We need a self-centring two-jaw welding chuck for the positioners our pipe crews take to site. At the moment they shim pipe and flanges up in borrowed lathe chucks, which costs time and burns out the slides. We'll build about 40 a year for our own fleet, and our own fitters will look after them with hand tools, so wear must be something they can take up. Cost matters in the ordinary way: a solid mid-priced tool, not a cheap one and not a showpiece.

It should hold pipe and flanges from 50 to 430 mm on the outside, and bores from 150 to 550 mm from the inside. Work weighs up to 100 kg, with the table flat, tilted or on its side; long pipe also gets a stand. There is no air or power at the table. One person must get 5 kN at each jaw with no more than 250 N on the handle, and it must stay tight when they let go. Somebody will lean on it, so it must take 50 N m at the drive. Round work should centre itself within 0.5 mm run-out, and the jaws mustn't dig into the pipe. Up to 300 A of welding return goes through the chuck into the table. Expect spatter and grinding grit.

The table is flat and 500 mm across, with six M12 tapped holes 60 degrees apart on a circle that varies from 380 to 410 mm between machines. Below the table's face the positioner's body reaches 380 mm from the centre. The torch column stands close, so the chuck has to turn inside an 800 mm circle. Keep it under 125 kg, and no more than 220 mm from the table to the top of the jaws, or the tilt drive runs out of strength.

---

**What the grip has to do**

The worst case for holding is the table on its side, with 100 kg (0.98 kN) hanging from two jaws. At 5 kN a jaw and friction of 0.2 the jaws hold 2 × 5 × 0.2 = 2 kN, about twice the weight. The worst case for strength is 50 N m at the drive, above all when only one jaw meets the work.

**One screw, two hands of thread**

Both jaws must move equally and stay put. A rack and pinion would do the first. With a 20 mm pinion radius, though, it needs 2 × 5000 × 0.02 = 200 N m, an 0.8 m lever at 250 N, and it runs back when released. I use one screw across the table, left-hand at the crank end and right-hand at the far end.

The thread is Tr 42 x 5. Its lead angle is 2.3°, and greased steel on bronze has a friction angle of about 6.9°, so it locks. Torque for 5 kN at both jaws is 2 × 5000 × 0.01975 × tan 9.2° = 32 N m. A 10 mm lead would halve the turns but leave only 2° against running back under vibration. The price of 5 mm is 28.6 turns over the full 143 mm of travel.

**Reach inside an 800 mm circle**

Covering 50 to 430 mm by travel alone takes about 206 mm a side. With a 152 mm carriage and the 64 mm that the bearing and drive square need beyond the ways, the chuck would reach 422 mm from the centre. Instead each carriage has three rows of jaw holes, 47 mm apart. The ways are 590 mm long and the screw ends 359 mm out.

Each jaw sits on two fitted screws. Their 18 mm shanks enter bored seats, so the jaw returns to centre in every row. With 12 kN on one jaw, the worst case, the seats see 6000 / (18 × 3) = 111 MPa.

**Jaws for pipe and for bores**

The inner faces form a 120° V with two brass pads; two more pads on the slanted back grip bores. Brass is softer than pipe and carries current. Pipe up to 165 mm lies on the pad faces. Larger work bears on the pads' outer edges, 41 mm either side of the middle. At 430 mm that is only 11° off the jaw's line, about the friction angle, so the work won't slide to the middle by itself. A wider V would cure this but enter fewer bores, and the jaw is already 233 mm across.

**Ways that resist tipping**

The pads push 79 mm above the screw. At 5 kN that is 395 N m, which over about 130 mm of carriage means 3 kN down at one end and up at the other. Each carriage lies on two steel ways, and bronze strips hook under their outer lips. These are flat faces that can be ground and shimmed; a dovetail would need matched angles.

The screw hangs between the ways. Under 35 mm bars it would add 35 mm to that 79 mm lever and raise the jaws toward the 220 mm limit. The nut reaches 50 mm below the sliding face, and the strip screws must clear the M20 heads on the base; ways 75 mm high leave 15 mm there. Only the top 35 mm is a ground C45 bar, whose hardening isn't in the model yet; a plain S235 rail makes up the rest. The rail is 24 mm wide against the bar's 30. At full width it would trap the strips under the lips, and the carriage would have to come off the ways for every change of shims.

One side guides on a fixed bronze wall. The other has a gib on four set screws, set to 0.08 mm of play.

**Holding the screw endwise**

With both jaws gripping, their forces cancel within the screw. One jaw alone gives up to 2 × 7.8 = 15.6 kN at 50 N m; friction at the thrust face should keep that below 12 kN. The crank-end plate takes it, between a bronze flange inside and a pinned collar outside. The collar's 6 mm spring pin bears 26 kN. The far end floats 1 mm.

One shim ring at the screw's shoulder sets the jaws' centre. Another under the thrust washer sets the end float.

**A crank that comes off**

The grip reaches 538 mm from the centre, so the crank cannot stay on while the table turns. It slides on a 19 mm square like a chuck key. Left on, it could strike someone, so a spring in its socket must push it off when let go, even with the square pointing up. The arm's weight cocks the socket on the square, so this is to be tried in every position. At 160 mm radius, 32 N m takes 200 N, and friction in the slides adds about 30 N. The arm swings below the table's face, so it steps outward and passes the positioner's body at about 417 mm.

**Onto the table**

A 460 mm faceplate has six 14 mm slots that accept every M12 circle from 380 to 410 mm. A spigot and four M20 bolts locate and hold the base. The slots do not centre the plate, so it is clocked in on the table.

**Making forty a year**

Plate and bar, milled and ground where faces slide or seat, need no tooling worth the name. The faceplate and base are stress-relieved before facing, because flame-cut plate moves. The nuts, strips and gibs are phosphor bronze. The screw is 42CrMo4, turned. Only the crank is cast, in ductile iron: its oval arm would be slow to mill, and a sand pattern is cheap. Standard fasteners, dowels, shim rings and grease nipples are bought.

**Current and grease**

There are no cables. Current runs through pads, jaws, carriages, ways and base, so the bolted seats stay bare and the ways take conductive copper grease. I estimate 0.04 V across the slides at 300 A. No arc is struck on unclamped work. Each carriage has three sunk nipples, two for the ways and one for the nut. Each screw bush has its own.

**Assembly and service**

- Rails and bars go on the base by dowels, are clocked parallel and screwed from below.
- Carriages are built upside down with their strips and gibs, then slid on.
- The screw passes underneath with its nuts, which are lifted into their slots and screwed.
- End plates, collar and jaws follow, then the chuck goes onto the faceplate.

Run the carriages out to reach the M20 bolts, and in to reach the table's M12 bolts. Gib screws, thinner shims and thicker rings take up wear. To change a shim, run the carriage out, undo the strip's screws from below, drop the strip 7 mm off its dowels and draw it out sideways.

**Check against the brief**

- Outside 50 to 430 mm: met, from under 43 to 482 mm.
- Bores 150 to 550 mm: missed at the bottom. The pads enter from 254 mm and reach 620 mm; smaller bores need other jaws. A narrow pair must be designed and supplied with each chuck; its pads have to stand above the jaw screws, so its height is to be checked against the 220 mm.
- 100 kg: holds by calculation, to be tested. Overhang is limited to an estimated 100 N m at 5 kN, hence the stand. Friction alone gives 2 × 5000 × 0.2 × 0.041 = 82 N m, which leaves no margin, and only 25 N m on 50 mm pipe, which touches 25 × sin 30° = 12.5 mm off the middle. So work needs the stand from 40 N m up, or from 12 N m if it is under 165 mm, both to be proved at double load. At 100 kg, 40 N m is only 41 mm of overhang, and the brief gives a stand to long pipe alone, so the buyer must be asked whether short work can have one too.
- 5 kN at 250 N: to be tested. Greased, it works out at about 230 N with the slides' friction, which is a thin margin. Missed dry, where the thread alone takes about 290 N. A longer crank is no cure, as with the slides' friction it takes 320 × 0.16 = 51 N m, over the 50 N m at the drive. So the chuck goes out with an instruction to grease the nuts daily, which also says when work needs the stand.
- Stays tight: met for the screw, with a lead angle of 2.3° against 6.9° of friction. Not shown for work gripped from inside, as its bore grows away from the jaws when the weld heats it; that loss of grip has to be worked out before release.
- 50 N m: to be tested. The crank-end plate is the tightest steel part: 12 kN over a 120 mm span is 360 N m, about 200 MPa beside the bush, against 235 MPa. In the smallest bore, with both jaws gripping, the brass outer pads also see about 200 MPa at their dowels.
- Run-out of 0.5 mm: to be tested in bores and on outside diameters up to 165 mm. Missed on larger outside diameters, where work is laid in the middle by hand. These need a separate pair of jaws whose pads reach 215 × sin 30° = 108 mm either side of the middle.
- No digging in: brass pads, to be tested on thin pipe.
- 300 A: to be tested.
- Table holes and positioner body: met. The slots take circles from 380 to 410 mm, and the crank passes at 417 mm where the body reaches 380.
- 800 mm circle: met at 717 mm, crank off.
- Height: met at 197 mm against 220.
- Mass: about 103 kg estimated, to be weighed.
- Spatter and grit: still open. The screw and ways lie bare, and wiping and grease keep neither off, so covers for them have to be designed. A relief under each carriage lets grit from the jaw holes out.
- Hand-tool upkeep: met for the gibs, shims and rings. The strips drop past the rails with 0.5 mm to spare, so the carriage stays on the ways. Missed for the nuts, whose thread wear can't be taken up: they need an adjustable design, unless the buyer accepts changing them.
- Cost: not costed; prices for 40 a year have to be obtained first.

**A spring, covers and two pairs of jaws still to come**

None of these is in the model that follows, so the crank doesn't yet come off by itself. Its spring has to push 1.2 kg through about 26 mm, and the bore leaves only 6 mm behind the square, so the hub has to be drawn again around the spring. Release waits for the spring and its trial, the covers, both pairs of jaws, the bars' hardening, adjustable nuts or the buyer's consent to changing them, the buyer's answer on the stand, the loss of grip in heated bores, the prices and the double-load trials.

design.py (build123d, millimetres) builds the pieces and their assembly, and ends with product, the parts list, where each made piece names the folder of its shop programs. Its other words: bodies: what moves as one, the first standing still; joins: how the copies of a body hold; joints: a tree, each at 0 in the pose drawn; holds_by: the pair that keeps a setting, or hand, or load; stops: copies that meet at the end of a range; couples: gears, screws, belts and cables; order: each copy with the way it comes from, and how far; show: about six seconds of the product at work; stands: false if it is held, hung or bolted down; mounted: what a wall, door or bench holds; comes_out: pulls right out; part_of: the larger machine; yearly: how many are made in a year; spec: the ratings, loads, sizes and flows of such a product; lead: screwed in along its way; tools: tool points with their payload; tolerances: datums, sizes and fits that matter, by piece. Part 1 of 2:

FILE: design.py
"""Two-jaw self-centring welding gripper chuck on its faceplate. X runs along the screw, away from the crank."""
from math import cos, radians, sin, tan

from build123d import *


# Threads: pitch, tap drill, clearance hole
METRIC = {6: (1.0, 5.0, 6.6), 8: (1.25, 6.8, 9.0), 10: (1.5, 8.5, 11.0), 12: (1.75, 10.2, 13.5), 16: (2.0, 14.0, 17.5), 20: (2.5, 17.5, 22.0)}
# Socket screws: head, key, counterbore, counterbore depth
CAP = {8: (13, 6, 15, 9), 10: (16, 8, 18, 11), 12: (18, 10, 20, 13)}
# Countersunk screws: head, head height, key
SUNK = {6: (13.44, 3.72, 4), 8: (17.92, 4.96, 5)}
# Hexagon bolts: across flats, head height, washer bore, outside, thickness
HEX = {12: (18, 7.5, 13, 24, 2.5), 20: (30, 12.5, 21, 37, 3)}
DRILL_POINT = 118
MOUTH = 0.5  # chamfer at the mouth of a hole
EDGE = 1  # chamfer on the edges of plates
REAM_STOCK = 0.2
PRESS = 0.04
RUNNING = 0.05
DOWEL_PLAY, DOWEL_SLOT = 0.02, 2  # a dowel is fast in one piece and slips into the other, where the second of a pair finds a slot so much longer

# Faceplate
PLATE_D, PLATE_EDGE = 460, 2
PLATE_T = 25
SLOT_COUNT, SLOT_W, SLOT_TO = 6, 14, 207
SLOT_FROM = 80  # centre of the round at the inner end of the slots
RING_RADII, RING_DEPTH = (78, 117, 156, 195), 0.5  # setting rings
PLATE_HOLE, PLATE_HOLE_R, PLATE_HOLE_COUNT = 8, 187, 3
SPIGOT_D = 55
SPIGOT_FOOT_D, SPIGOT_FOOT_L, RECESS_DEPTH, PLATE_BORE = 65, 9.8, 10, 40  # the base shuts the spigot's foot in the plate's recess

# Base: the floor between the ways, with a flange each side
BASE_D, BASE_W, BASE_T = 316, 246, 20
BASE_L, BASE_CORNER = 588, 12
MOUNT, MOUNT_L, MOUNT_X, MOUNT_Y = 20, 45, 95, 101

# Ways: a ground guide bar on a bed rail, each side
WAY_L, WAY_W, WAY_GAP = 590, 30, 94
RAIL_H, BAR_H = 40, 35
LIP_H, LIP_W = 15, 6  # the lip that the keep strips hook under
RAIL_W = WAY_W - LIP_W  # the rail stands back under the lip, so that a keep strip drops past it while the carriage stays on
WAY_HOLE_Y = 60
WAY_SCREW, WAY_SCREW_L, WAY_SCREW_PITCH, WAY_THREAD = 12, 65, 120, 22
WAY_DOWEL, WAY_DOWEL_L, WAY_DOWEL_IN, WAY_DOWEL_X = 10, 70, 15, (-180, 180)
WAY_DOWEL_HOLE = WAY_DOWEL + DOWEL_PLAY
WAY_IN, WAY_OUT = WAY_GAP / 2, WAY_GAP / 2 + WAY_W
AXIS_DROP = 25  # from the top of the ways to the screw's axis

# End plates; heights count from the screw's axis
END_T, END_H, END_STOP = 15, 85, 3  # they stand END_STOP above the ways and stop the carriages
END_CORNER = 3
END_BOLT, END_BOLT_L, END_BOLT_UP, END_BOLT_DOWN = 12, 35, 9, 38
DOWEL, DOWEL_L, DOWEL_IN, END_DOWEL_DOWN = 6, 20, 13, 18  # the dowels of end plates and keep strips
DOWEL_HOLE, DOWEL_DEPTH = DOWEL + 0.03, DOWEL_L - DOWEL_IN + 1
END_TOP = AXIS_DROP + END_STOP
END_BOTTOM = END_TOP - END_H

# Screw bearings
JOURNAL_D, JOURNAL_PLAY = 25, 0.1  # pressing a bush in takes up a third of the play
BUSH_D, BUSH_L = 30, 10.5
FLANGE_D, FLANGE_T = 48, 10
GREASE_AT, GREASE_GROOVE_W, GREASE_GROOVE_DEPTH, GREASE_HOLE = 6, 3, 0.8, 2.5
NIPPLE, NIPPLE_THREAD = 6, 5.5  # DIN 71412 C
THRUST_D, THRUST_BORE, THRUST_T, THRUST_SUNK, THRUST_PLAY = 37, 25.5, 3, 4, 0.3
# Two shim rings, DIN 988, are picked from 1.0 to 2.0 thick in steps of 0.1. The one at the screw's shoulder sets the jaws' centre;
# the one under the thrust washer sets the end float to 0.05 to 0.15, and a thicker one takes up wear
RING_BORE, RING_T = 26, 1.5
COLLAR_D, COLLAR_L = 36, 11
COLLAR_PIN, COLLAR_PIN_L, COLLAR_PIN_WALL = 6, 35, 1.2  # ISO 8752 in drilled holes: it bears 26 kN, and takes 12 when one jaw alone meets the work or its stop
END_FLOAT, FAR_FLOAT = 0.1, 1

# Lead screw: trapezoidal, Tr 42 x 5 with the profile of ISO 2904, left hand at the crank end and right hand at the far end.
# Its lead angle of 2.3 degrees locks itself. Greased, 200 N on the crank gives 5 kN at each jaw, and 50 N m gives 7.8 kN (5.4 dry).
LEAD, FLANK = 5, 15
SCREW_D, SCREW_ROOT_D, SCREW_ROOT_W = 41.7, 36.4, 1.8  # the thread's radial play lets the ways, not the screw, carry the nuts
NUT_BORE, NUT_ROOT_D, NUT_ROOT_W = 37.2, 42.5, 1.8
NECK_D, NECK_L = 27, 20
THREAD_TO, SHANK_D = 232, 36
SQUARE, SQUARE_L, SQUARE_PLAY = 19, 26, 0.1
SQUARE_NOSE, SOCKET_MOUTH = 4, 28  # the cone on the square runs below its flats, and the socket's mouth past its corners
CRANK_X = 331  # from the centre to the crank's hub
SQUARE_X = CRANK_X + (SOCKET_MOUTH - JOURNAL_D + JOURNAL_PLAY) / 2  # the journal's end seats in the socket's mouth
SHOULDER_X = WAY_L / 2 - FLANGE_T - RING_T
FAR_END_X = WAY_L / 2 + BUSH_L
COLLAR_X = WAY_L / 2 + END_T - THRUST_SUNK + RING_T + THRUST_T + END_FLOAT

# Carriages; x counts outward from their middle
CARRIAGE_L, CARRIAGE_W, CARRIAGE_T = 152, 200, 25
CORNER_CUT = 10  # the outer corners are cut back beside the ways, so that a large bore bears on the outer pads and clears the carriage by 2.5 or more
JAW_SCREW_Y, ROW_PITCH = 58.5, 47
RELIEF_FROM, RELIEF_TO, RELIEF_H = 40, 67.5, 2  # the carriage slides outside its jaw holes; grit that falls through them leaves by this channel
STRIP_SCREW, STRIP_SCREW_L, STRIP_SCREW_Y, STRIP_PITCH = 10, 55, 89.5, 61
STRIP_DOWEL_PITCH = 78
STRIP_H, SLIDE_PLAY = 34, 0.08
HOOK_W, SHIM_T, SHIM_W = 5.5, 0.3, 17  # the shim sets the play under the lip
STRIP_GUIDE, STRIP_OUT = WAY_OUT + SLIDE_PLAY / 2 - STRIP_SCREW_Y, CARRIAGE_W / 2 - STRIP_SCREW_Y
HOOK_DROP = LIP_H + SLIDE_PLAY - SHIM_T
# The keep strips of both carriages guide on the -Y way. On the +Y side a gib sets the side play and takes up wear, by 0.5 inward or outward.
GIB_T, GIB_H, GIB_GAP, GIB_DIMPLE_D, GIB_DIMPLE = 4, 14.5, 0.5, 6.4, 1.5
GIB_SCREW, GIB_SCREW_L, GIB_SCREW_PITCH, GIB_NUT_AF, GIB_NUT_T = 6, 25, 33, 10, 3
GIB_SEAT, GIB_Z = STRIP_GUIDE + GIB_T + GIB_GAP, GIB_H / 2 - HOOK_DROP
# Grease: a nipple sunk in each side of the carriage feeds that way's groove, and a third feeds the nut
SIDE_NIPPLE, SIDE_NIPPLE_PITCH, SIDE_NIPPLE_X, WELL_D, WELL_DEPTH = 8, 1, 25, 18, 10  # DIN 71412 A
GALLERY_D, GALLERY_THREAD = SIDE_NIPPLE - SIDE_NIPPLE_PITCH, 8
WAY_FEED_Y, WAY_GROOVE_L, WAY_GROOVE_DEPTH, NUT_FEED_Y = (RELIEF_TO + WAY_OUT) / 2, 110, 1, 17.5
NUT_L, NUT_W, NUT_H = 77, 70, 2 * AXIS_DROP
NUT_SCREW, NUT_SCREW_L, NUT_SCREW_Y, NUT_SCREW_PITCH, NUT_THREAD = 8, 30, 27, 47, 16.5
TENON_W, TENON_H, TENON_SLOT_L, TENON_SLOT_H = 16, 4, 90, 4.5  # takes the thrust from nut to carriage
CHAMBER_D, CHAMBER_L, NUT_FEED_DEPTH = 43.5, 9, 14  # grease chamber
NUT_MOUTH = 2.9  # lead-in to below the thread's root
NUT_X, CHAMBER_AT = (NUT_L - CARRIAGE_L) / 2, CARRIAGE_L / 2 - SIDE_NIPPLE_X

# Jaws; x counts outward from their screws. Over the three rows they grip 43 to 482 outside and 254 to 620 inside.
# Work over 165 bears on the inner pads' edges: it is laid in the middle by hand before it is clamped.
# Bores from 150 to 254 take other jaws
JAW_H, JAW_FRONT, JAW_BACK = 52, -23.5, 28.5
FACE_ANGLE = 30  # a V of 120 degrees
VEE_X, VEE_R = 7, 10
BACK_Y, HORN_L = 60, 65  # where the slanted back begins, and its length
TIP_Y, TIP_R = 108, 30
PAD_H, PAD_Z, PAD_R, PAD_EDGE = 45, 29, 2, 1
INNER_PAD_L, INNER_PAD_T, INNER_PAD_AT, INNER_SCREW = 45, 10, 32, 8  # AT: the pad's middle, along its seat from the corner
OUTER_PAD_L, OUTER_PAD_T, OUTER_PAD_AT, OUTER_SCREW, OUTER_PITCH = 60, 12, 35, 6, 30
PAD_SCREW_L, PAD_SUNK, INNER_THREAD, OUTER_THREAD = 20, 0.5, 12.5, 10.5
PAD_DOWEL, PAD_DOWEL_L, PAD_DOWEL_IN = 10, 20, 14  # a small bore pushes an outer pad along its seat with up to 9 kN
PAD_DOWEL_HOLE, PAD_DOWEL_DEPTH = PAD_DOWEL + RUNNING, PAD_DOWEL_L - PAD_DOWEL_IN + 0.5

# Jaw screws are fitted screws: the shank passes a reamed hole in the jaw into a bored seat in the carriage, so a jaw finds its centre again in every row
JAW_HEAD_D, JAW_HEAD_H, JAW_KEY, JAW_KEY_DEPTH, JAW_BORE_D, JAW_BORE_DEPTH = 27, 18, 14, 10, 30, 18.5
KEY_PLAY, KEY_PILOT_D, KEY_PILOT_L = 0.1, 14.25, 11.5  # the pilot leaves chip room under the broached socket
FIT_D, FIT_IN, FIT_DEPTH, FIT_POSITION, UNDER_HEAD_R = 18, 4, 4.5, 0.04, 0.8
JAW_SCREW, JAW_SCREW_L, UNDERCUT_D, UNDERCUT_L = 16, 56, 13, 3.15
FIT_L = JAW_H - JAW_BORE_DEPTH + FIT_IN

# Crank; z counts from the hub's face, x along the arm. Like a chuck key it is loose, and is taken off before the table tilts or turns.
CRANK_R, CRANK_ANGLE = 160, 16
HUB_D, HUB_L, BEAD_D, BEAD_L, BEAD_R, HUB_CROWN = 50, 47, 58, 16, 7, 2.5
PILOT_D, PILOT_L, SOCKET_L = 19.5, 34, 28
# sections of the arm: x, z, slope, width, thickness
ARM = [(12, -41, 0, 38, 15), (24, -43, 16, 38, 15), (35, -51, 47, 37, 15), (45, -65, 54, 34, 14), (56, -78, 44, 30, 13), (72, -88, 22, 24, 13),
       (94, -92, 5, 18, 12), (118, -93, 0, 15, 11), (132, -93, 0, 15, 11), (146, -93.5, 0, 15, 12), (160, -93.5, 0, 15, 12)]
ARM_BLEND = 4  # the grip twists the arm, which runs into the boss with this radius
BOSS_D, BOSS_FROM, BOSS_TO, BOSS_R, BOSS_NOSE = 21, -87, -106, 5, 2
GRIP_SHANK_D, GRIP_PLAY, GRIP_ROOT_R = 12, 0.02, 0.8  # the shank slips through the boss
RIVET_D, RIVET_SUNK, RIVET_CROWN = 16, 2, 0.5  # and is riveted over into this countersink
BOSS_L = BOSS_FROM - BOSS_TO
GRIP_FOOT_D, GRIP_FOOT_L = 16, 7
GRIP_ARCS = [(4, 35), (8, -63), (30, 48), (85, -20), (48, -35)]  # from the foot to the tip: radius, and turn away from the axis

TABLE_Z = 71.5  # the positioner carries the faceplate, and the crank hangs below it
BASE_Z = TABLE_Z + PLATE_T
RAIL_Z = BASE_Z + BASE_T
BAR_Z = RAIL_Z + RAIL_H
WAY_Z = BAR_Z + BAR_H
AXIS_Z = WAY_Z - AXIS_DROP
OPENING = LEAD * (25.5 + CRANK_ANGLE / 360)
TO_STOP = WAY_L / 2 - CARRIAGE_L - OPENING

# Hole patterns
MOUNT_HOLES = [(sx * MOUNT_X, sy * MOUNT_Y) for sx, sy in ((1, 1), (-1, 1), (-1, -1), (1, -1))]
WAY_SCREW_X = [k * WAY_SCREW_PITCH for k in range(-2, 3)]
WAY_SCREWS = [(x, s * WAY_HOLE_Y) for s in (1, -1) for x in WAY_SCREW_X]
WAY_DOWELS = [(x, s * WAY_HOLE_Y) for s in (1, -1) for x in WAY_DOWEL_X]
END_BOLTS = [(s * WAY_HOLE_Y, y) for s in (1, -1) for y in (END_BOLT_UP, -END_BOLT_DOWN)]
JAW_HOLES = [(k * ROW_PITCH, s * JAW_SCREW_Y) for s in (1, -1) for k in (-1, 0, 1)]
STRIP_SCREW_X, STRIP_DOWEL_X = (-STRIP_PITCH, 0, STRIP_PITCH), (-STRIP_DOWEL_PITCH / 2, STRIP_DOWEL_PITCH / 2)
STRIP_SCREWS = [(x, s * STRIP_SCREW_Y) for s in (1, -1) for x in STRIP_SCREW_X]
STRIP_DOWELS = [(x, s * STRIP_SCREW_Y) for s in (1, -1) for x in STRIP_DOWEL_X]
GIB_SCREW_X = [(k - 1.5) * GIB_SCREW_PITCH for k in range(4)]
GALLERIES = [(SIDE_NIPPLE_X, WAY_FEED_Y), (SIDE_NIPPLE_X, -WAY_FEED_Y), (-SIDE_NIPPLE_X, NUT_FEED_Y)]  # where each one feeds
NUT_SCREWS = [(k * NUT_SCREW_PITCH / 2, s * NUT_SCREW_Y) for s in (1, -1) for k in (-1, 1)]
ON_FLOOR = (Align.CENTER, Align.CENTER, Align.MIN)
HANGING = (Align.CENTER, Align.CENTER, Align.MAX)


def turned(outline):
    """The solid that an outline of (radius, z) sweeps about Z."""
    return Solid.revolve(Face(Wire.make_polygon([(r, 0, z) for r, z in outline])), 360, Axis.Z)


def point(d):
    return d / 2 / tan(radians(DRILL_POINT / 2))


def drilled_depth(size, thread):
    return thread + 3 * METRIC[size][0]


def blind_hole(d, depth, drill, drill_depth):
    """A tapped or reamed hole below z = 0, with its chamfered mouth and the drilled hole under it."""
    return turned([(0, 0), (d / 2 + MOUTH, 0), (d / 2, -MOUTH), (d / 2, -depth), (drill / 2, -depth), (drill / 2, -drill_depth), (0, -drill_depth - point(drill))])


def drilled_hole(d, depth):
    return turned([(0, 0), (d / 2, 0), (d / 2, -depth), (0, -depth - point(d))])


def tapped_hole(size, thread):
    return blind_hole(size, thread, METRIC[size][1], drilled_depth(size, thread))


def dowel_hole(d, depth, spare=1):
    return blind_hole(d, depth + spare, d - REAM_STOCK, depth + 3)


def through_hole(d, depth, mouth=MOUTH):
    return turned([(0, 0), (d / 2 + mouth, 0), (d / 2, -mouth), (d / 2, -depth), (0, -depth)])


def thread_groove(root_d, root_w, open_d, first, turns, left):
    """The groove of the lead screw's thread, one solid a turn; it crosses +X at z = first."""
    flare = abs(open_d - root_d) / 2 * tan(radians(FLANK))
    corners = [(root_d / 2, 0, -root_w / 2), (open_d / 2, 0, -root_w / 2 - flare), (open_d / 2, 0, root_w / 2 + flare), (root_d / 2, 0, root_w / 2)]
    turn = Solid.sweep(Face(Wire.make_polygon(corners)), Wire([Edge.make_helix(LEAD, LEAD, root_d / 2, lefthand=left)]), is_frenet=True)
    return [Pos(0, 0, first + k * LEAD) * turn for k in range(turns)]


def pad_seat(side, outer):
    """The middle of a pad's seat on the jaw: z points out of the face, y is upright or upside down."""
    along = Vector(-sin(radians(FACE_ANGLE)), side * cos(radians(FACE_ANGLE)))
    out = Vector(cos(radians(FACE_ANGLE)), side * sin(radians(FACE_ANGLE)))
    if outer:
        return Plane(Vector(JAW_BACK, side * BACK_Y, PAD_Z) + along * OUTER_PAD_AT, x_dir=along, z_dir=out).location
    return Plane(Vector(VEE_X, 0, PAD_Z) + along * INNER_PAD_AT, x_dir=along, z_dir=-out).location


def gallery_mouth(x, y):
    """Where the gallery that feeds at x, y opens in the carriage's side: z points out."""
    side = 1 if y > 0 else -1
    return Pos(x, side * CARRIAGE_W / 2, CARRIAGE_T / 2) * Rot(-side * 90, 0, 0)


def gallery_depth(y):
    return CARRIAGE_W / 2 - abs(y) + GREASE_HOLE / 2


INNER_SEATS = [pad_seat(s, False) for s in (1, -1)]
OUTER_SEATS = [pad_seat(s, True) for s in (1, -1)]
OUTER_HOLES = [seat * Pos(k * OUTER_PITCH / 2, 0) for seat in OUTER_SEATS for k in (-1, 1)]


def make_faceplate():
    with BuildPart() as plate:
        Cylinder(PLATE_D / 2, PLATE_T, align=ON_FLOOR)
        chamfer(plate.edges().group_by(Axis.Z)[-1], PLATE_EDGE)
        with BuildSketch(Plane.XZ):
            for r in RING_RADII:
                Polygon((r - RING_DEPTH, PLATE_T), (r, PLATE_T - RING_DEPTH), (r + RING_DEPTH, PLATE_T), align=None)
        revolve(axis=Axis.Z, mode=Mode.SUBTRACT)
        with BuildSketch():
            with PolarLocations((SLOT_FROM + SLOT_TO) / 2, SLOT_COUNT, start_angle=90):
                SlotCenterToCenter(SLOT_TO - SLOT_FROM, SLOT_W)
        extrude(amount=PLATE_T, mode=Mode.SUBTRACT)
        with Locations((0, 0, PLATE_T)):
            Hole(PLATE_BORE / 2)
            add(through_hole(SPIGOT_FOOT_D, RECESS_DEPTH, EDGE), mode=Mode.SUBTRACT)
            with Locations(*MOUNT_HOLES):
                add(through_hole(MOUNT, PLATE_T), mode=Mode.SUBTRACT)
            with PolarLocations(PLATE_HOLE_R, PLATE_HOLE_COUNT):
                add(through_hole(PLATE_HOLE, PLATE_T), mode=Mode.SUBTRACT)
    return plate.part


def make_spigot():
    with BuildPart() as spigot:
        Cylinder((SPIGOT_D - RUNNING) / 2, BASE_T, align=ON_FLOOR)
        Cylinder((SPIGOT_FOOT_D - RUNNING) / 2, SPIGOT_FOOT_L, align=HANGING)
        rims = spigot.edges().filter_by(GeomType.CIRCLE).group_by(Axis.Z)
        chamfer(rims[0] + rims[-1], EDGE)
    return spigot.part


def base_outline():
    with BuildSketch() as outline:
        Circle(BASE_D / 2)
        Rectangle(BASE_L, BASE_W, mode=Mode.INTERSECT)
        Rectangle(BASE_L, 2 * WAY_OUT)
        fillet([v for v in outline.vertices() if abs(v.Y) < WAY_OUT + 1 and abs(v.X) < BASE_D / 2], BASE_CORNER)
    return outline.sketch


def make_base():
    with BuildPart() as base:
        extrude(base_outline(), amount=BASE_T)
        with Locations(*MOUNT_HOLES):
            Hole(METRIC[MOUNT][2] / 2)
        with Locations(Rot(180, 0, 0)):
            add(through_hole(SPIGOT_D, BASE_T, EDGE), mode=Mode.SUBTRACT)
            with Locations(*WAY_SCREWS):
                CounterBoreHole(METRIC[WAY_SCREW][2] / 2, CAP[WAY_SCREW][2] / 2, CAP[WAY_SCREW][3])
        with Locations(*[(x, y, BASE_T) for x, y in WAY_DOWELS]):
            add(through_hole(WAY_DOWEL_HOLE, BASE_T), mode=Mode.SUBTRACT)
        with BuildSketch():
            with Locations(*[(x, y) for x, y in WAY_DOWELS if x > 0]):
                SlotOverall(WAY_DOWEL_HOLE + DOWEL_SLOT, WAY_DOWEL_HOLE)
        extrude(amount=BASE_T, mode=Mode.SUBTRACT)
    return base.part


def way_ends(z):
    """Places on both ends of a way, on its line of holes."""
    return [Pos(s * WAY_L / 2, 0, z) * Rot(0, s * 90, 0) for s in (1, -1)]


def make_bed_rail():
    """Its line of holes lies on y = 0, and +y is outward."""
    with BuildPart() as rail:
        with Locations((0, WAY_IN + RAIL_W / 2 - WAY_HOLE_Y)):
            Box(WAY_L, RAIL_W, RAIL_H, align=ON_FLOOR)
        with Locations(Rot(180, 0, 0)):
            with Locations(*[(x, 0) for x in WAY_SCREW_X]):
                Hole(METRIC[WAY_SCREW][2] / 2)
            with Locations(*[(x, 0) for x in WAY_DOWEL_X]):
                add(through_hole(WAY_DOWEL, RAIL_H), mode=Mode.SUBTRACT)
        with Locations(*way_ends(AXIS_Z - END_BOLT_DOWN - RAIL_Z)):
            add(tapped_hole(END_BOLT, WAY_THREAD), mode=Mode.SUBTRACT)
        with Locations(*way_ends(AXIS_Z - END_DOWEL_DOWN - RAIL_Z)):
            add(dowel_hole(DOWEL, DOWEL_IN, spare=2.5), mode=Mode.SUBTRACT)
    return rail.part


def make_guide_bar():
    """Its line of holes lies on y = 0, and +y is outward."""
    inner, outer = WAY_IN - WAY_HOLE_Y, WAY_OUT - WAY_HOLE_Y
    with BuildPart() as bar:
        with BuildSketch(Plane.YZ):
            Polygon((inner, 0), (outer - LIP_W, 0), (outer - LIP_W, BAR_H - LIP_H), (outer, BAR_H - LIP_H), (outer, BAR_H), (inner, BAR_H), align=None)
        extrude(amount=WAY_L / 2, both=True)
        with Locations(Rot(180, 0, 0)):
            with Locations(*[(x, 0) for x in WAY_SCREW_X]):
                add(tapped_hole(WAY_SCREW, WAY_THREAD), mode=Mode.SUBTRACT)
            with Locations(*[(x, 0) for x in WAY_DOWEL_X]):
                add(blind_hole(WAY_DOWEL_HOLE, WAY_DOWEL_IN + 1, WAY_DOWEL - REAM_STOCK, WAY_DOWEL_IN + 3), mode=Mode.SUBTRACT)
        with BuildSketch():
            with Locations((WAY_DOWEL_X[1], 0)):
                SlotOverall(WAY_DOWEL_HOLE + DOWEL_SLOT, WAY_DOWEL_HOLE)
        extrude(amount=WAY_DOWEL_IN + 1, mode=Mode.SUBTRACT)
        with Locations(*way_ends(AXIS_Z + END_BOLT_UP - BAR_Z)):
            add(tapped_hole(END_BOLT, WAY_THREAD), mode=Mode.SUBTRACT)
    return bar.part


def end_plate(thrust_seat):
    """The screw's axis is Z, the face toward the ways z = 0, and y is up."""
    with BuildPart() as plate:
        with BuildSketch():
            with Locations((0, END_TOP - END_H / 2)):
                RectangleRounded(2 * WAY_OUT, END_H, END_CORNER)
        extrude(amount=END_T)
        chamfer(plate.edges().group_by(Axis.Z)[-1], EDGE)
        with Locations(*END_BOLTS):
            Hole(METRIC[END_BOLT][2] / 2)
        with Locations(Rot(0, 180, 0)):
            add(through_hole(BUSH_D, END_T, EDGE), mode=Mode.SUBTRACT)
            with Locations((-WAY_HOLE_Y, -END_DOWEL_DOWN)):
                add(blind_hole(DOWEL_HOLE, DOWEL_DEPTH, DOWEL - REAM_STOCK, DOWEL_DEPTH + 2), mode=Mode.SUBTRACT)
        with BuildSketch():
            with Locations((-WAY_HOLE_Y, -END_DOWEL_DOWN)):
                SlotOverall(DOWEL_HOLE + DOWEL_SLOT, DOWEL_HOLE)
        extrude(amount=DOWEL_DEPTH, mode=Mode.SUBTRACT)
        with Locations(Pos(0, END_BOTTOM, GREASE_AT) * Rot(90, 0, 0)):
            add(blind_hole(NIPPLE, NIPPLE_THREAD + 2, METRIC[NIPPLE][1], -END_BOTTOM - JOURNAL_D / 2), mode=Mode.SUBTRACT)
        if thrust_seat:
            with Locations((0, 0, END_T)):
                Cylinder((THRUST_D + THRUST_PLAY) / 2, THRUST_SUNK, align=HANGING, mode=Mode.SUBTRACT)
    return plate.part


def make_bearing_plate():
    return end_plate(thrust_seat=True)


def make_end_plate():
    return end_plate(thrust_seat=False)


def make_bush():
    with BuildPart() as bush:
        Cylinder((BUSH_D + PRESS) / 2, BUSH_L, align=ON_FLOOR)
        Cylinder(FLANGE_D / 2, FLANGE_T, align=HANGING)
        Hole(JOURNAL_D / 2)
        rims = bush.edges().filter_by(GeomType.CIRCLE).group_by(Axis.Z)
        chamfer(rims[0] + rims[-1].sort_by(SortBy.RADIUS)[-1:], EDGE)
        with BuildSketch(Plane.XZ):
            with Locations((BUSH_D / 2, GREASE_AT)):
                Rectangle(2 * GREASE_GROOVE_DEPTH, GREASE_GROOVE_W)
        revolve(axis=Axis.Z, mode=Mode.SUBTRACT)
        with Locations(Pos(0, 0, GREASE_AT) * Rot(90, 0, 0)):
            Cylinder(GREASE_HOLE / 2, BUSH_D, align=ON_FLOOR, mode=Mode.SUBTRACT)
    return bush.part


def make_thrust_washer():
    with BuildPart() as ring:
        Cylinder(THRUST_D / 2, THRUST_T, align=ON_FLOOR)
        Hole(THRUST_BORE / 2)
    return ring.part


def make_collar():
    with BuildPart() as collar:
        Cylinder(COLLAR_D / 2, COLLAR_L, align=ON_FLOOR)
        Hole(JOURNAL_D / 2)
        chamfer(collar.edges().filter_by(GeomType.CIRCLE), MOUTH)
        with Locations(Pos(0, 0, COLLAR_L / 2) * Rot(90, 0, 0)):
            Hole(COLLAR_PIN / 2)
    return collar.part


def screw_half(shoulder, end, nose):
    """The outline (radius, distance from the neck's middle) from the thread's inner end to the screw's end."""
    journal, crest, root = (JOURNAL_D - JOURNAL_PLAY) / 2, SCREW_D / 2, SHANK_D / 2
    ease = crest - root
    return [(root, NECK_L / 2), (crest, NECK_L / 2 + ease), (crest, THREAD_TO - ease), (root, THREAD_TO), (root, shoulder - MOUTH), (root - MOUTH, shoulder),
            (journal, shoulder), (journal, end - nose), (journal - nose, end), (0, end)]


def make_lead_screw():
    """Its axis is Z, with the neck at z = 0 and the crank end toward -z."""
    far = screw_half(SHOULDER_X - FAR_FLOAT, FAR_END_X, EDGE)
    near = [(r, -z) for r, z in screw_half(SHOULDER_X, SQUARE_X + SQUARE_L, SQUARE_NOSE)]
    turns = int(THREAD_TO / LEAD)
    with BuildPart() as screw:
        with BuildSketch(Plane.XZ):
            with BuildLine():
                Polyline(*far, *near[::-1])
                ThreePointArc(near[0], (NECK_D / 2, 0), far[0])
            make_face()
        revolve(axis=Axis.Z)
        with BuildSketch(Plane.XY.offset(-SQUARE_X)):
            Circle(JOURNAL_D)
            Rectangle(SQUARE - SQUARE_PLAY, SQUARE - SQUARE_PLAY, mode=Mode.SUBTRACT)
        extrude(amount=-SQUARE_L, mode=Mode.SUBTRACT)
        with Locations(Pos(0, 0, -COLLAR_X - COLLAR_L / 2) * Rot(90, 0, 0)):
            Hole(COLLAR_PIN / 2)
        grooves = thread_groove(SCREW_ROOT_D, SCREW_ROOT_W, SCREW_D + 0.4, LEAD, turns, False)
        grooves += thread_groove(SCREW_ROOT_D, SCREW_ROOT_W, SCREW_D + 0.4, -(turns + 1) * LEAD, turns, True)
        for alternate in (grooves[::2], grooves[1::2]):
            add(alternate, mode=Mode.SUBTRACT)
    return screw.part


def nut_phase(left):
    """Where a nut's groove crosses +X: the two threads start so that the carriages stand equally far from the centre."""
    return -LEAD / 4 if left else LEAD / 4


def nut_block(left):
    """The thread's axis is Z, the inner face z = 0, and y is up."""
    bore = NUT_BORE / 2
    with BuildPart() as nut:
        Box(NUT_W, NUT_H, NUT_L, align=ON_FLOOR)
        with Locations((0, NUT_H / 2 + TENON_H / 2, NUT_L / 2)):
            Box(NUT_W, TENON_H, TENON_W - RUNNING)
        chamfer(nut.edges().group_by(Axis.Y)[-1].filter_by(Axis.X), MOUTH)
        add(turned([(0, 0), (bore + NUT_MOUTH, 0), (bore, NUT_MOUTH), (bore, NUT_L - NUT_MOUTH), (bore + NUT_MOUTH, NUT_L), (0, NUT_L)]), mode=Mode.SUBTRACT)
        with Locations((0, 0, CHAMBER_AT)):
            Cylinder(CHAMBER_D / 2, CHAMBER_L, mode=Mode.SUBTRACT)
        with Locations(*[Pos(y, NUT_H / 2, NUT_L / 2 + x) * Rot(-90, 0, 0) for x, y in NUT_SCREWS]):
            add(tapped_hole(NUT_SCREW, NUT_THREAD), mode=Mode.SUBTRACT)
        with Locations(Pos(NUT_FEED_Y, NUT_H / 2, CHAMBER_AT) * Rot(-90, 0, 0)):
            add(drilled_hole(GREASE_HOLE, NUT_FEED_DEPTH), mode=Mode.SUBTRACT)
        grooves = thread_groove(NUT_ROOT_D, NUT_ROOT_W, NUT_BORE - 0.4, nut_phase(left) - LEAD, int(NUT_L / LEAD) + 3, left)
        for alternate in (grooves[::2], grooves[1::2]):
            add(alternate, mode=Mode.SUBTRACT)
    return nut.part


def make_left_hand_nut():
    return nut_block(left=True)


def make_right_hand_nut():
    return nut_block(left=False)


def carriage_outline():
    x, y = CARRIAGE_L / 2, CARRIAGE_W / 2
    with BuildSketch() as outline:
        Polygon((-x, -y), (x - CORNER_CUT, -y), (x, -WAY_OUT), (x, WAY_OUT), (x - CORNER_CUT, y), (-x, y), align=None)
    return outline.sketch


def make_carriage():
    with BuildPart() as carriage:
        extrude(carriage_outline(), amount=CARRIAGE_T)
        chamfer(carriage.edges().group_by(Axis.Z)[-1], EDGE)
        with Locations((0, 0, CARRIAGE_T)):
            with Locations(*JAW_HOLES):
                Hole(JAW_SCREW / 2)
                add(through_hole(FIT_D, FIT_DEPTH), mode=Mode.SUBTRACT)
            with Locations(*STRIP_SCREWS):
                add(through_hole(STRIP_SCREW, CARRIAGE_T, EDGE), mode=Mode.SUBTRACT)
            with Locations(*[(NUT_X + x, y) for x, y in NUT_SCREWS]):
                CounterBoreHole(METRIC[NUT_SCREW][2] / 2, CAP[NUT_SCREW][2] / 2, CAP[NUT_SCREW][3])
        with Locations(Rot(180, 0, 0)):
            with Locations(*STRIP_DOWELS):
                add(dowel_hole(DOWEL, DOWEL_IN), mode=Mode.SUBTRACT)
        with BuildSketch():
            with Locations((NUT_X, 0)):
                SlotOverall(TENON_SLOT_L, TENON_W, rotation=90)
        extrude(amount=TENON_SLOT_H, mode=Mode.SUBTRACT)
        with BuildSketch():
            with GridLocations(0, RELIEF_FROM + RELIEF_TO, 1, 2):
                Rectangle(CARRIAGE_L, RELIEF_TO - RELIEF_FROM)
        extrude(amount=RELIEF_H, mode=Mode.SUBTRACT)
        with BuildSketch():
            with GridLocations(0, 2 * WAY_FEED_Y, 1, 2):
                SlotCenterToCenter(WAY_GROOVE_L, GREASE_HOLE)
        extrude(amount=WAY_GROOVE_DEPTH, mode=Mode.SUBTRACT)
        for x, y in GALLERIES:
            with Locations(gallery_mouth(x, y)):
                add(through_hole(WELL_D, WELL_DEPTH), mode=Mode.SUBTRACT)
                with Locations((0, 0, -WELL_DEPTH)):
                    add(blind_hole(SIDE_NIPPLE, GALLERY_THREAD, GALLERY_D, gallery_depth(y) - WELL_DEPTH), mode=Mode.SUBTRACT)
            with Locations((x, y)):
                Cylinder(GREASE_HOLE / 2, CARRIAGE_T / 2, align=ON_FLOOR, mode=Mode.SUBTRACT)
    return carriage.part


def hooked_strip(wall):
    """Its line of holes lies on y = 0, +y is outward, and its seat is z = 0. Above the hook it faces the way at y = wall."""
    hook = STRIP_GUIDE - HOOK_W
    with BuildPart() as strip:
        with BuildSketch(Plane.YZ):
            Polygon((hook, -STRIP_H), (STRIP_OUT, -STRIP_H), (STRIP_OUT, 0), (wall, 0), (wall, -HOOK_DROP), (hook, -HOOK_DROP), align=None)
        extrude(amount=CARRIAGE_L / 2, both=True)
        with Locations(*[(x, 0) for x in STRIP_SCREW_X]):
            Hole(METRIC[STRIP_SCREW][2] / 2)
        with Locations((STRIP_DOWEL_X[0], 0)):
            add(blind_hole(DOWEL_HOLE, DOWEL_DEPTH, DOWEL - REAM_STOCK, DOWEL_DEPTH + 2), mode=Mode.SUBTRACT)
        with BuildSketch():
            with Locations((STRIP_DOWEL_X[1], 0)):
                SlotOverall(DOWEL_HOLE + DOWEL_SLOT, DOWEL_HOLE)
        extrude(amount=-DOWEL_DEPTH, mode=Mode.SUBTRACT)
    return strip.part


def make_keep_strip():
    return hooked_strip(STRIP_GUIDE)


def make_gib_holder():
    with BuildPart() as holder:
        add(hooked_strip(GIB_SEAT))
        with Locations(*[Pos(x, STRIP_OUT, GIB_Z) * Rot(-90, 0, 0) for x in GIB_SCREW_X]):
            add(through_hole(GIB_SCREW, STRIP_OUT - GIB_SEAT), mode=Mode.SUBTRACT)
    return holder.part


def make_gib():
    """Its sliding face is z = 0; the tips of its screws lie in dimples in its back and carry it along."""
    with BuildPart() as gib:
        Box(CARRIAGE_L, GIB_H, GIB_T, align=ON_FLOOR)
        chamfer(gib.edges().group_by(Axis.Z)[0], MOUTH)
        with Locations(*[(x, 0, GIB_T) for x in GIB_SCREW_X]):
            Cylinder(GIB_DIMPLE_D / 2, GIB_DIMPLE, align=HANGING, mode=Mode.SUBTRACT)
    return gib.part


def make_shim():
    with BuildPart() as shim:
        with BuildSketch():
            SlotCenterToCenter(2 * STRIP_PITCH, SHIM_W)
            with Locations(*[(x, 0) for x in STRIP_SCREW_X]):
                Circle(METRIC[STRIP_SCREW][2] / 2, mode=Mode.SUBTRACT)
            with Locations(*[(x, 0) for x in STRIP_DOWEL_X]):
                Circle(METRIC[DOWEL][2] / 2, mode=Mode.SUBTRACT)
        extrude(amount=SHIM_T)
    return shim.part


def jaw_outline():
    slope = radians(FACE_ANGLE)
    horn = (JAW_BACK - HORN_L * sin(slope), BACK_Y + HORN_L * cos(slope))
    vee_y = (VEE_X - JAW_FRONT) / tan(slope)
    with BuildSketch() as outline:
        with BuildLine():
            Polyline((JAW_BACK, 0), (JAW_BACK, BACK_Y), horn)
            RadiusArc(horn, (JAW_FRONT, TIP_Y), -TIP_R)
            Polyline((JAW_FRONT, TIP_Y), (JAW_FRONT, vee_y), (VEE_X, 0))
            mirror(about=Plane.XZ)
        make_face()
        fillet(outline.vertices().sort_by_distance((VEE_X, 0, 0))[0], VEE_R)
    return outline.sketch


def make_jaw():
    with BuildPart() as jaw:
        extrude(jaw_outline(), amount=JAW_H, dir=(0, 0, 1))
        chamfer(jaw.edges().group_by(Axis.Z)[-1], MOUTH)
        with Locations((0, JAW_SCREW_Y, JAW_H), (0, -JAW_SCREW_Y, JAW_H)):
            CounterBoreHole(FIT_D / 2, JAW_BORE_D / 2, JAW_BORE_DEPTH)
            with Locations((0, 0, -JAW_BORE_DEPTH)):
                add(through_hole(FIT_D, JAW_H - JAW_BORE_DEPTH, EDGE), mode=Mode.SUBTRACT)
        with Locations(*INNER_SEATS):
            add(tapped_hole(INNER_SCREW, INNER_THREAD), mode=Mode.SUBTRACT)
        with Locations(*OUTER_HOLES):
            add(tapped_hole(OUTER_SCREW, OUTER_THREAD), mode=Mode.SUBTRACT)
        with Locations(*OUTER_SEATS):
            add(dowel_hole(PAD_DOWEL, PAD_DOWEL_IN, spare=2.5), mode=Mode.SUBTRACT)
    return jaw.part


def make_jaw_screw():
    """The face that bears on the jaw is z = 0, and the shank points to -z."""
    head, shank, thread, core = JAW_HEAD_D / 2, (FIT_D - RUNNING) / 2, JAW_SCREW / 2, UNDERCUT_D / 2
    lead_in, run_out = thread - core, -FIT_L - UNDERCUT_L
    with BuildPart() as screw:
        with BuildSketch(Plane.XZ) as outline:
            Polygon((0, -JAW_SCREW_L), (core, -JAW_SCREW_L), (thread, lead_in - JAW_SCREW_L), (thread, run_out), (core, run_out), (core, -FIT_L), (shank - MOUTH, -FIT_L),
                    (shank, MOUTH - FIT_L), (shank, 0), (head, 0), (head, JAW_HEAD_H - EDGE), (head - EDGE, JAW_HEAD_H), (0, JAW_HEAD_H), align=None)
            fillet(outline.vertices().sort_by_distance((shank, 0, 0))[0], UNDER_HEAD_R)
        revolve(axis=Axis.Z)
        with Locations((0, 0, JAW_HEAD_H)):
            add(drilled_hole(KEY_PILOT_D, KEY_PILOT_L), mode=Mode.SUBTRACT)
        with BuildSketch(Plane.XY.offset(JAW_HEAD_H)):
            RegularPolygon((JAW_KEY + KEY_PLAY) / 2, 6, major_radius=False)
        extrude(amount=-JAW_KEY_DEPTH, mode=Mode.SUBTRACT)
    return screw.part


def pad(length, thickness, screw, places):
    with BuildPart() as block:
        with BuildSketch():
            RectangleRounded(length, PAD_H, PAD_R)
        extrude(amount=thickness)
        chamfer(block.edges().group_by(Axis.Z)[-1], PAD_EDGE)
        with Locations(*[(x, 0, thickness) for x in places]):
            CounterSinkHole(METRIC[screw][2] / 2, SUNK[screw][0] / 2 + PAD_SUNK, counter_sink_angle=90)
    return block.part


def make_inner_pad():
    return pad(INNER_PAD_L, INNER_PAD_T, INNER_SCREW, [0])


def make_outer_pad():
    with BuildPart() as block:
        add(pad(OUTER_PAD_L, OUTER_PAD_T, OUTER_SCREW, [-OUTER_PITCH / 2, OUTER_PITCH / 2]))
        with Locations(Rot(180, 0, 0)):
            add(through_hole(PAD_DOWEL_HOLE, PAD_DOWEL_DEPTH), mode=Mode.SUBTRACT)
    return block.part


def crank_casting():
    """Hub, swept arm and boss; the mould parts in the plane y = 0."""
    with BuildPart() as hub:
        with BuildSketch(Plane.XZ) as outline:
            Polygon((0, 0), (0, -HUB_L - HUB_CROWN), (BEAD_D / 2, -HUB_L), (BEAD_D / 2, BEAD_L - HUB_L - 4), (HUB_D / 2, BEAD_L - HUB_L + 1), (HUB_D / 2, 0), align=None)
            corners = outline.vertices().sort_by(Axis.Y)
            fillet(corners[1:4], BEAD_R)
        revolve(axis=Axis.Z)
    with BuildPart() as boss:
        with Locations((CRANK_R, 0, BOSS_TO)):
            Cylinder(BOSS_D / 2, BOSS_FROM - BOSS_TO, align=ON_FLOOR)
        fillet(boss.edges().sort_by(Axis.Z)[-1], BOSS_R)
        fillet(boss.edges().sort_by(Axis.Z)[0], BOSS_NOSE)
    with BuildPart() as casting:
        for x, z, slope, width, thickness in ARM:
            with BuildSketch(Plane((x, 0, z), x_dir=(0, 1, 0), z_dir=(cos(radians(slope)), 0, -sin(radians(slope))))):
                Ellipse(width / 2, thickness / 2)
        loft()
        add(boss.part)
        fillet(casting.edges(Select.NEW), ARM_BLEND)
        add(hub.part)
    return casting.part


def make_crank():
    with BuildPart() as crank:
        add(crank_casting())
        add(turned([(0, 0), (SOCKET_MOUTH / 2, 0), (PILOT_D / 2, (PILOT_D - SOCKET_MOUTH) / 2), (PILOT_D / 2, -PILOT_L), (0, -PILOT_L - point(PILOT_D))]), mode=Mode.SUBTRACT)
        Box(SQUARE, SQUARE, SOCKET_L, align=HANGING, mode=Mode.SUBTRACT)
        with Locations(Pos(CRANK_R, 0, BOSS_TO) * Rot(180, 0, 0)):
            add(through_hole(GRIP_SHANK_D, BOSS_L, EDGE), mode=Mode.SUBTRACT)
        with Locations((CRANK_R, 0, BOSS_FROM - RIVET_SUNK)):
            Cone(GRIP_SHANK_D / 2, RIVET_D / 2 + EDGE, RIVET_SUNK + EDGE, align=ON_FLOOR, mode=Mode.SUBTRACT)
    return crank.part


def grip_outline():
    """The teardrop's arcs in (radius, distance from the boss), from the foot to the tip."""
    with BuildLine():
        arcs = [Line((GRIP_FOOT_D / 2, 0), (GRIP_FOOT_D / 2, GRIP_FOOT_L))]
        for radius, turn in GRIP_ARCS:
            arcs.append(JernArc(arcs[-1] @ 1, arcs[-1] % 1, radius, -turn))
        slope = -sum(turn for _, turn in GRIP_ARCS)
        arcs.append(JernArc(arcs[-1] @ 1, arcs[-1] % 1, (arcs[-1] @ 1).X / cos(radians(slope)), 90 - slope))
    return arcs


def grip_with(tail):
    """tail is the outline of the shank's end, from the axis out to the shank."""
    shank, outline = (GRIP_SHANK_D - GRIP_PLAY) / 2, grip_outline()
    with BuildPart() as grip:
        with BuildSketch(Plane.XZ) as section:
            with BuildLine():
                add(outline)
                Polyline(outline[-1] @ 1, *tail, (shank, 0), outline[0] @ 0)
            make_face()
            fillet(section.vertices().sort_by_distance((shank, 0, 0))[0], GRIP_ROOT_R)
        revolve(axis=Axis.Z)
    return grip.part


def make_grip():
    shank, rim, top = (GRIP_SHANK_D - GRIP_PLAY) / 2, RIVET_D / 2 - RIVET_CROWN, -BOSS_L - RIVET_CROWN
    return grip_with([(0, top), (BOSS_D / 2 - BOSS_R, top), (rim, RIVET_CROWN - BOSS_L), (shank, RIVET_SUNK + GRIP_PLAY / 2 - BOSS_L)])


def make_cap_screw(size, length):
    head, key = CAP[size][:2]
    with BuildPart() as screw:
        Cylinder(head / 2, size, align=ON_FLOOR)
        Cylinder(size / 2, length, align=HANGING)
        rims = screw.edges().filter_by(GeomType.CIRCLE).sort_by(Axis.Z)
        chamfer([rims[0], rims[-1]], 0.6)
        with BuildSketch(Plane.XY.offset(size)):
            RegularPolygon(key / 2, 6, major_radius=False)
        extrude(amount=-0.55 * size, mode=Mode.SUBTRACT)
    return screw.part


def make_sunk_screw(size, length):
    head, height, key = SUNK[size]
    with BuildPart() as screw:
        add(turned([(0, 0), (head / 2, 0), (size / 2, -height), (size / 2, 0.6 - length), (size / 2 - 0.6, -length), (0, -length)]))
        with BuildSketch():
            RegularPolygon(key / 2, 6, major_radius=False)
        extrude(amount=-0.7 * height, mode=Mode.SUBTRACT)
    return screw.part


def make_hex_bolt(size, length):
    flats, height = HEX[size][:2]
    with BuildPart() as bolt:
        with BuildSketch():
            RegularPolygon(flats / 2, 6, major_radius=False)
        extrude(amount=height)
        add(turned([(0, 0), (flats, 0), (flats, height - flats / 2 * tan(radians(30))), (flats / 2 - 0.2, height), (0, height)]), mode=Mode.INTERSECT)
        Cylinder(size / 2, length, align=HANGING)
        chamfer(bolt.edges().sort_by(Axis.Z)[0], 0.6)
    return bolt.part


def make_washer(size):
    bore, outside, thickness = HEX[size][2:]
    with BuildPart() as washer:
        Cylinder(outside / 2, thickness, align=ON_FLOOR)
        Hole(bore / 2)
    return washer.part


def make_dowel(d, length):
    with BuildPart() as dowel:
        Cylinder(d / 2, length, align=ON_FLOOR)
        chamfer(dowel.edges().filter_by(GeomType.CIRCLE), d / 10)
    return dowel.part


def make_spring_pin():
    """ISO 8752; its slit is left out"""
    with BuildPart() as pin:
        add(make_dowel(COLLAR_PIN, COLLAR_PIN_L))
        Hole(COLLAR_PIN / 2 - COLLAR_PIN_WALL)
    return pin.part


def make_shim_ring():
    with BuildPart() as ring:
        Cylinder(THRUST_D / 2, RING_T, align=ON_FLOOR)
        Hole(RING_BORE / 2)
    return ring.part


def make_set_screw(size, length):
    with BuildPart() as screw:
        Cylinder(size / 2, length, align=HANGING)
        chamfer(screw.edges().sort_by(Axis.Z)[0], 0.6)
        with BuildSketch():
            RegularPolygon(size / 4, 6, major_radius=False)
        extrude(amount=-0.6 * size, mode=Mode.SUBTRACT)
    return screw.part


def make_gib_nut():
    with BuildPart() as nut:
        with BuildSketch():
            RegularPolygon(GIB_NUT_AF / 2, 6, major_radius=False)
            Circle(GIB_SCREW / 2, mode=Mode.SUBTRACT)
        extrude(amount=GIB_NUT_T)
    return nut.part


def make_side_nipple():
    """DIN 71412 A, M8 x 1."""
    with BuildPart() as nipple:
        with BuildSketch():
            RegularPolygon(9 / 2, 6, major_radius=False)
        extrude(amount=3)
        Cylinder(SIDE_NIPPLE / 2, NIPPLE_THREAD, align=HANGING)
        add(turned([(0, 3), (2.4, 3), (2.4, 4.5), (3.25, 6), (3.25, 7.5), (2, 9.5), (0, 9.5)]))
    return nipple.part


def make_grease_nipple():
    """DIN 71412 C, M6: the head points along +X."""
    with BuildPart() as nipple:
        Cylinder(NIPPLE / 2, NIPPLE_THREAD, align=HANGING)
        Box(9, 9, 12, align=ON_FLOOR)
        with Locations(Pos(0, 0, 7.5) * Rot(0, 90, 0)):
            add(turned([(0, 4), (2.4, 4), (2.4, 8), (3.25, 9.5), (3.25, 11), (2, 13), (0, 13)]))
    return nipple.part

if __name__ == "__main__":
    faceplate, spigot, base, rail, bar = make_faceplate(), make_spigot(), make_base(), make_bed_rail(), make_guide_bar()
    bearing_plate, far_plate, bush, thrust_washer, collar = make_bearing_plate(), make_end_plate(), make_bush(), make_thrust_washer(), make_collar()
    lead_screw, left_nut, right_nut, carriage, strip = make_lead_screw(), make_left_hand_nut(), make_right_hand_nut(), make_carriage(), make_keep_strip()
    shim, jaw, inner_pad, outer_pad, crank, grip = make_shim(), make_jaw(), make_inner_pad(), make_outer_pad(), make_crank(), make_grip()
    mount_bolt, mount_washer, end_bolt, end_washer = make_hex_bolt(MOUNT, MOUNT_L), make_washer(MOUNT), make_hex_bolt(END_BOLT, END_BOLT_L), make_washer(END_BOLT)
    way_screw = make_cap_screw(WAY_SCREW, WAY_SCREW_L)
    nut_screw, strip_screw, jaw_screw = make_cap_screw(NUT_SCREW, NUT_SCREW_L), make_cap_screw(STRIP_SCREW, STRIP_SCREW_L), make_jaw_screw()
    inner_screw, outer_screw = make_sunk_screw(INNER_SCREW, PAD_SCREW_L), make_sunk_screw(OUTER_SCREW, PAD_SCREW_L)
    gib_holder, gib, gib_screw, gib_nut = make_gib_holder(), make_gib(), make_set_screw(GIB_SCREW, GIB_SCREW_L), make_gib_nut()
    way_dowel, dowel, pad_dowel = make_dowel(WAY_DOWEL, WAY_DOWEL_L), make_dowel(DOWEL, DOWEL_L), make_dowel(PAD_DOWEL, PAD_DOWEL_L)
    shim_ring, collar_pin, nipple, side_nipple = make_shim_ring(), make_spring_pin(), make_grease_nipple(), make_side_nipple()

    sides = [Rot(0, 0, 180), Rot(0, 0, 0)]  # the crank end, then the far end
    down, outward = Rot(180, 0, 0), Plane.YZ.location
    ends = [side * Pos(WAY_L / 2, 0, AXIS_Z) * outward for side in sides]
    slides = [side * Pos(OPENING + CARRIAGE_L / 2, 0, WAY_Z) for side in sides]
    gib_sides = [Pos(slide.position) * Pos(0, STRIP_SCREW_Y, -SHIM_T) for slide in slides]
    gibs = [place * Pos(0, STRIP_GUIDE, GIB_Z) * Rot(-90, 0, 0) for place in gib_sides]
    nuts = [side * Pos(OPENING, 0, AXIS_Z) * outward for side in sides]
    jaws = [slide * Pos(ROW_PITCH, 0, CARRIAGE_T) for slide in slides]
    spindle = Pos(0, 0, AXIS_Z) * Rot(-CRANK_ANGLE, 0, 0) * Rot(0, 90, 0)
    hub = spindle * Pos(0, 0, -CRANK_X)

    assembly = Compound(children=[
        Pos(0, 0, TABLE_Z) * faceplate,  # Faceplate-1
        Pos(0, 0, BASE_Z - RECESS_DEPTH + SPIGOT_FOOT_L) * spigot,  # Spigot-1
        Pos(0, 0, BASE_Z) * base,  # Base-1
        *[Pos(x, y, RAIL_Z) * mount_washer for x, y in MOUNT_HOLES],  # Mounting washer
        *[Pos(x, y, RAIL_Z + HEX[MOUNT][4]) * mount_bolt for x, y in MOUNT_HOLES],  # Mounting bolt
        *[side * Pos(0, WAY_HOLE_Y, RAIL_Z) * rail for side in sides],  # Bed rail
        *[side * Pos(0, WAY_HOLE_Y, BAR_Z) * bar for side in sides],  # Guide bar
        *[Pos(x, y, BAR_Z + WAY_DOWEL_IN) * down * way_dowel for x, y in WAY_DOWELS],  # Way dowel
        *[Pos(x, y, BASE_Z + CAP[WAY_SCREW][3]) * down * way_screw for x, y in WAY_SCREWS],  # Way screw
        ends[0] * bearing_plate,  # Bearing plate-1
        ends[1] * far_plate,  # End plate-1
        *[end * bush for end in ends],  # Bush
        *[end * Pos(s * WAY_HOLE_Y, -END_DOWEL_DOWN, -DOWEL_IN) * dowel for end in ends for s in (1, -1)],  # End dowel
        *[end * Pos(x, y, END_T) * end_washer for end in ends for x, y in END_BOLTS],  # End washer
        *[end * Pos(x, y, END_T + HEX[END_BOLT][4]) * end_bolt for end in ends for x, y in END_BOLTS],  # End bolt
        *[end * Pos(0, END_BOTTOM, GREASE_AT) * Rot(90, 0, 90) * nipple for end in ends],  # Grease nipple
        *[ends[0] * Pos(0, 0, z) * shim_ring for z in (-FLANGE_T - RING_T, END_T - THRUST_SUNK)],  # Shim ring
        ends[0] * Pos(0, 0, END_T - THRUST_SUNK + RING_T) * thrust_washer,  # Thrust washer-1
        spindle * lead_screw,  # Lead screw-1
        spindle * Pos(0, 0, -COLLAR_X) * down * collar,  # Collar-1
        spindle * Pos(0, COLLAR_PIN_L / 2, -COLLAR_X - COLLAR_L / 2) * Rot(90, 0, 0) * collar_pin,  # Collar pin-1
        nuts[0] * left_nut,  # Left hand nut-1
        nuts[1] * right_nut,  # Right hand nut-1
        *[slide * carriage for slide in slides],  # Carriage
        *[slide * gallery_mouth(x, y) * Pos(0, 0, -WELL_DEPTH) * side_nipple for slide in slides for x, y in GALLERIES],  # Carriage nipple
        *[slide * Pos(NUT_X + x, y, CARRIAGE_T - CAP[NUT_SCREW][3]) * nut_screw for slide in slides for x, y in NUT_SCREWS],  # Nut screw
        *[slide * side * Pos(0, STRIP_SCREW_Y, -SHIM_T) * shim for slide in slides for side in sides],  # Shim
        *[Pos(slide.position) * sides[0] * Pos(0, STRIP_SCREW_Y, -SHIM_T) * strip for slide in slides],  # Keep strip
        *[place * gib_holder for place in gib_sides],  # Gib holder
        *[place * gib for place in gibs],  # Gib
        *[place * Pos(x, 0, GIB_T - GIB_DIMPLE + GIB_SCREW_L) * gib_screw for place in gibs for x in GIB_SCREW_X],  # Gib screw
        *[place * Pos(x, 0, STRIP_OUT - STRIP_GUIDE) * gib_nut for place in gibs for x in GIB_SCREW_X],  # Gib nut
        *[slide * Pos(x, y, DOWEL_IN) * down * dowel for slide in slides for x, y in STRIP_DOWELS],  # Strip dowel
        *[slide * Pos(x, y, -SHIM_T - STRIP_H) * down * strip_screw for slide in slides for x, y in STRIP_SCREWS],  # Strip screw
        *[place * jaw for place in jaws],  # Jaw
        *[place * Pos(0, s * JAW_SCREW_Y, JAW_H - JAW_BORE_DEPTH) * jaw_screw for place in jaws for s in (1, -1)],  # Jaw screw
        *[place * seat * inner_pad for place in jaws for seat in INNER_SEATS],  # Inner pad
        *[place * seat * Pos(0, 0, INNER_PAD_T - PAD_SUNK) * inner_screw for place in jaws for seat in INNER_SEATS],  # Inner pad screw
        *[place * seat * Pos(0, 0, -PAD_DOWEL_IN) * pad_dowel for place in jaws for seat in OUTER_SEATS],  # Pad dowel
        *[place * seat * outer_pad for place in jaws for seat in OUTER_SEATS],  # Outer pad
        *[place * hole * Pos(0, 0, OUTER_PAD_T - PAD_SUNK) * outer_screw for place in jaws for hole in OUTER_HOLES],  # Outer pad screw
        hub * crank,  # Crank-1
        hub * Pos(CRANK_R, 0, BOSS_TO) * down * grip,  # Grip-1
    ])


def copies(name, first, last):
    return [f"{name}-{k}" for k in range(first, last + 1)]


def share(name, each, k):
    """The copies of a piece that belong to end k, the crank end being 1."""
    return copies(name, each * (k - 1) + 1, each * k)


def made(folder, material, finish, **more):
    return {"folder": folder, "material": material, "finish": finish, **more}


def thread(male, d, start, end, pitch=None):
    return {"male": male, "d": d, "pitch": pitch or METRIC[d][0], "from": start, "to": end}


def jaw_steps(k):
    """Pads and their screws go onto jaw k square to their seats."""
    turn = Rot(0, 0, 180 if k == 1 else 0)
    way = lambda seat: [round(v, 4) for v in Plane(turn * seat).z_dir]
    steps = [{"put": [f"Jaw-{k}"]}]
    for n, (inner, outer) in enumerate(zip(INNER_SEATS, OUTER_SEATS), 2 * k - 1):
        steps += [{"put": [f"Inner pad-{n}"], "from": way(inner), "travel": 3}, {"put": [f"Inner pad screw-{n}"], "from": way(inner), "travel": 22},
                  {"put": [f"Pad dowel-{n}"], "from": way(outer), "travel": 20},
                  {"put": [f"Outer pad-{n}"], "from": way(outer), "travel": 30}, {"put": share("Outer pad screw", 2, n), "from": way(outer), "travel": 25}]
    return steps


NUTS, PLATES = {1: "Left hand nut-1", 2: "Right hand nut-1"}, {1: "Bearing plate-1", 2: "End plate-1"}
OUT, UP, DOWN, FRONT, BACK = {1: [-1, 0, 0], 2: [1, 0, 0]}, [0, 0, 1], [0, 0, -1], [0, -1, 0], [0, 1, 0]
ON_AXIS = [0, 0, AXIS_Z]
CLOSED, OPEN = OPENING / LEAD * 360, -TO_STOP / LEAD * 360
PAD_POINT = (INNER_SEATS[1] * Pos(INNER_PAD_L / 4, 0, INNER_PAD_T)).position
BLACK, BRIGHT, BRASS, BRONZE = "blackened steel", "steel", "brass", "bronze"


def slide_body(k):
    each = {"Carriage": 1, "Carriage nipple": 3, "Nut screw": 4, "Keep strip": 1, "Gib holder": 1, "Gib": 1, "Gib screw": 4, "Gib nut": 4, "Shim": 2, "Strip dowel": 4, "Strip screw": 6,
            "Jaw": 1, "Jaw screw": 2, "Inner pad": 2, "Inner pad screw": 2, "Outer pad": 2, "Pad dowel": 2, "Outer pad screw": 4}
    return [copy for name, count in each.items() for copy in share(name, count, k)] + [NUTS[k]]


def way_steps(k):
    """The dowels stand out of both sides of the rail: they set it on the base, and the guide bar on it.
    Within their play the bars are clocked parallel to 0.03 before the screws are drawn tight."""
    return [{"group": f"rail {k}", "steps": [{"put": [f"Bed rail-{k}"]}, {"put": share("Way dowel", 2, 3 - k), "from": DOWN, "travel": 60}]},
            {"put": [f"@rail {k}"], "from": UP, "travel": 30},
            {"put": [f"Guide bar-{k}"], "from": UP, "travel": 30}]


def end_steps(k):
    return [{"put": share("End dowel", 2, k), "from": OUT[k], "travel": 20},
            {"group": f"bearing {k}", "steps": [{"put": [PLATES[k]]}, {"put": [f"Bush-{k}"], "from": OUT[3 - k], "travel": 20}, {"put": [f"Grease nipple-{k}"], "from": DOWN, "travel": 15}]},
            {"put": [f"@bearing {k}"], "from": OUT[k], "travel": 90},
            {"put": share("End washer", 4, k), "from": OUT[k], "travel": 20},
            {"put": share("End bolt", 4, k), "from": OUT[k], "travel": 45}]


def carriage_steps(k):
    """A carriage is built up lying on its top, slid onto the ways from their end, and its gib is set there."""
    first, second, third = share("Carriage nipple", 3, k)
    near, far = (FRONT, BACK) if k == 1 else (BACK, FRONT)
    return [{"group": f"carriage {k}", "steps": [
                {"put": [f"Carriage-{k}"]},
                {"put": [first, third], "from": near, "travel": 25},
                {"put": [second], "from": far, "travel": 25},
                {"put": share("Strip dowel", 4, k), "from": DOWN, "travel": 20},
                {"put": share("Shim", 2, k), "from": DOWN, "travel": 15},
                {"put": [f"Keep strip-{k}", f"Gib holder-{k}"], "from": DOWN, "travel": 15},
                {"put": share("Strip screw", 6, k), "from": DOWN, "travel": 60},
                {"put": [f"Gib-{k}"], "from": FRONT, "travel": 15},
                {"put": share("Gib screw", 4, k), "from": BACK, "travel": 30},
                {"put": share("Gib nut", 4, k), "from": BACK, "travel": 10}]},
            {"put": [f"@carriage {k}"], "from": OUT[k], "travel": 180}]


def jaw_fitting(k):
    return [{"group": f"jaw {k}", "steps": jaw_steps(k)}, {"put": [f"@jaw {k}"], "from": UP, "travel": 30}, {"put": share("Jaw screw", 2, k), "from": UP, "travel": 80}]


# Welding current passes from the work through pads, jaws, carriages, ways and base to the faceplate, whose positioner has the rotary earth.
# The bolted seats are bare metal. The slides stand still under the arc, and the grip presses each carriage onto its ways and hooks with 3 kN:
# about 0.1 milliohm, or 0.04 V at 300 A. The ways take conductive copper grease, and no arc is struck on work that isn't clamped.
product = {
    "name": "Two-jaw self-centring welding gripper chuck",
    "yearly": 40,
    "pieces": {
        "Faceplate": made("faceplate", "structural steel S355", BRIGHT),
        "Spigot": made("spigot", "steel C45", BRIGHT),
        "Base": made("base", "structural steel S355", BLACK),
        "Bed rail": made("bed_rail", "mild steel S235", BLACK),
        "Guide bar": made("guide_bar", "steel C45", BRIGHT),
        "Bearing plate": made("bearing_plate", "mild steel S235", BLACK),
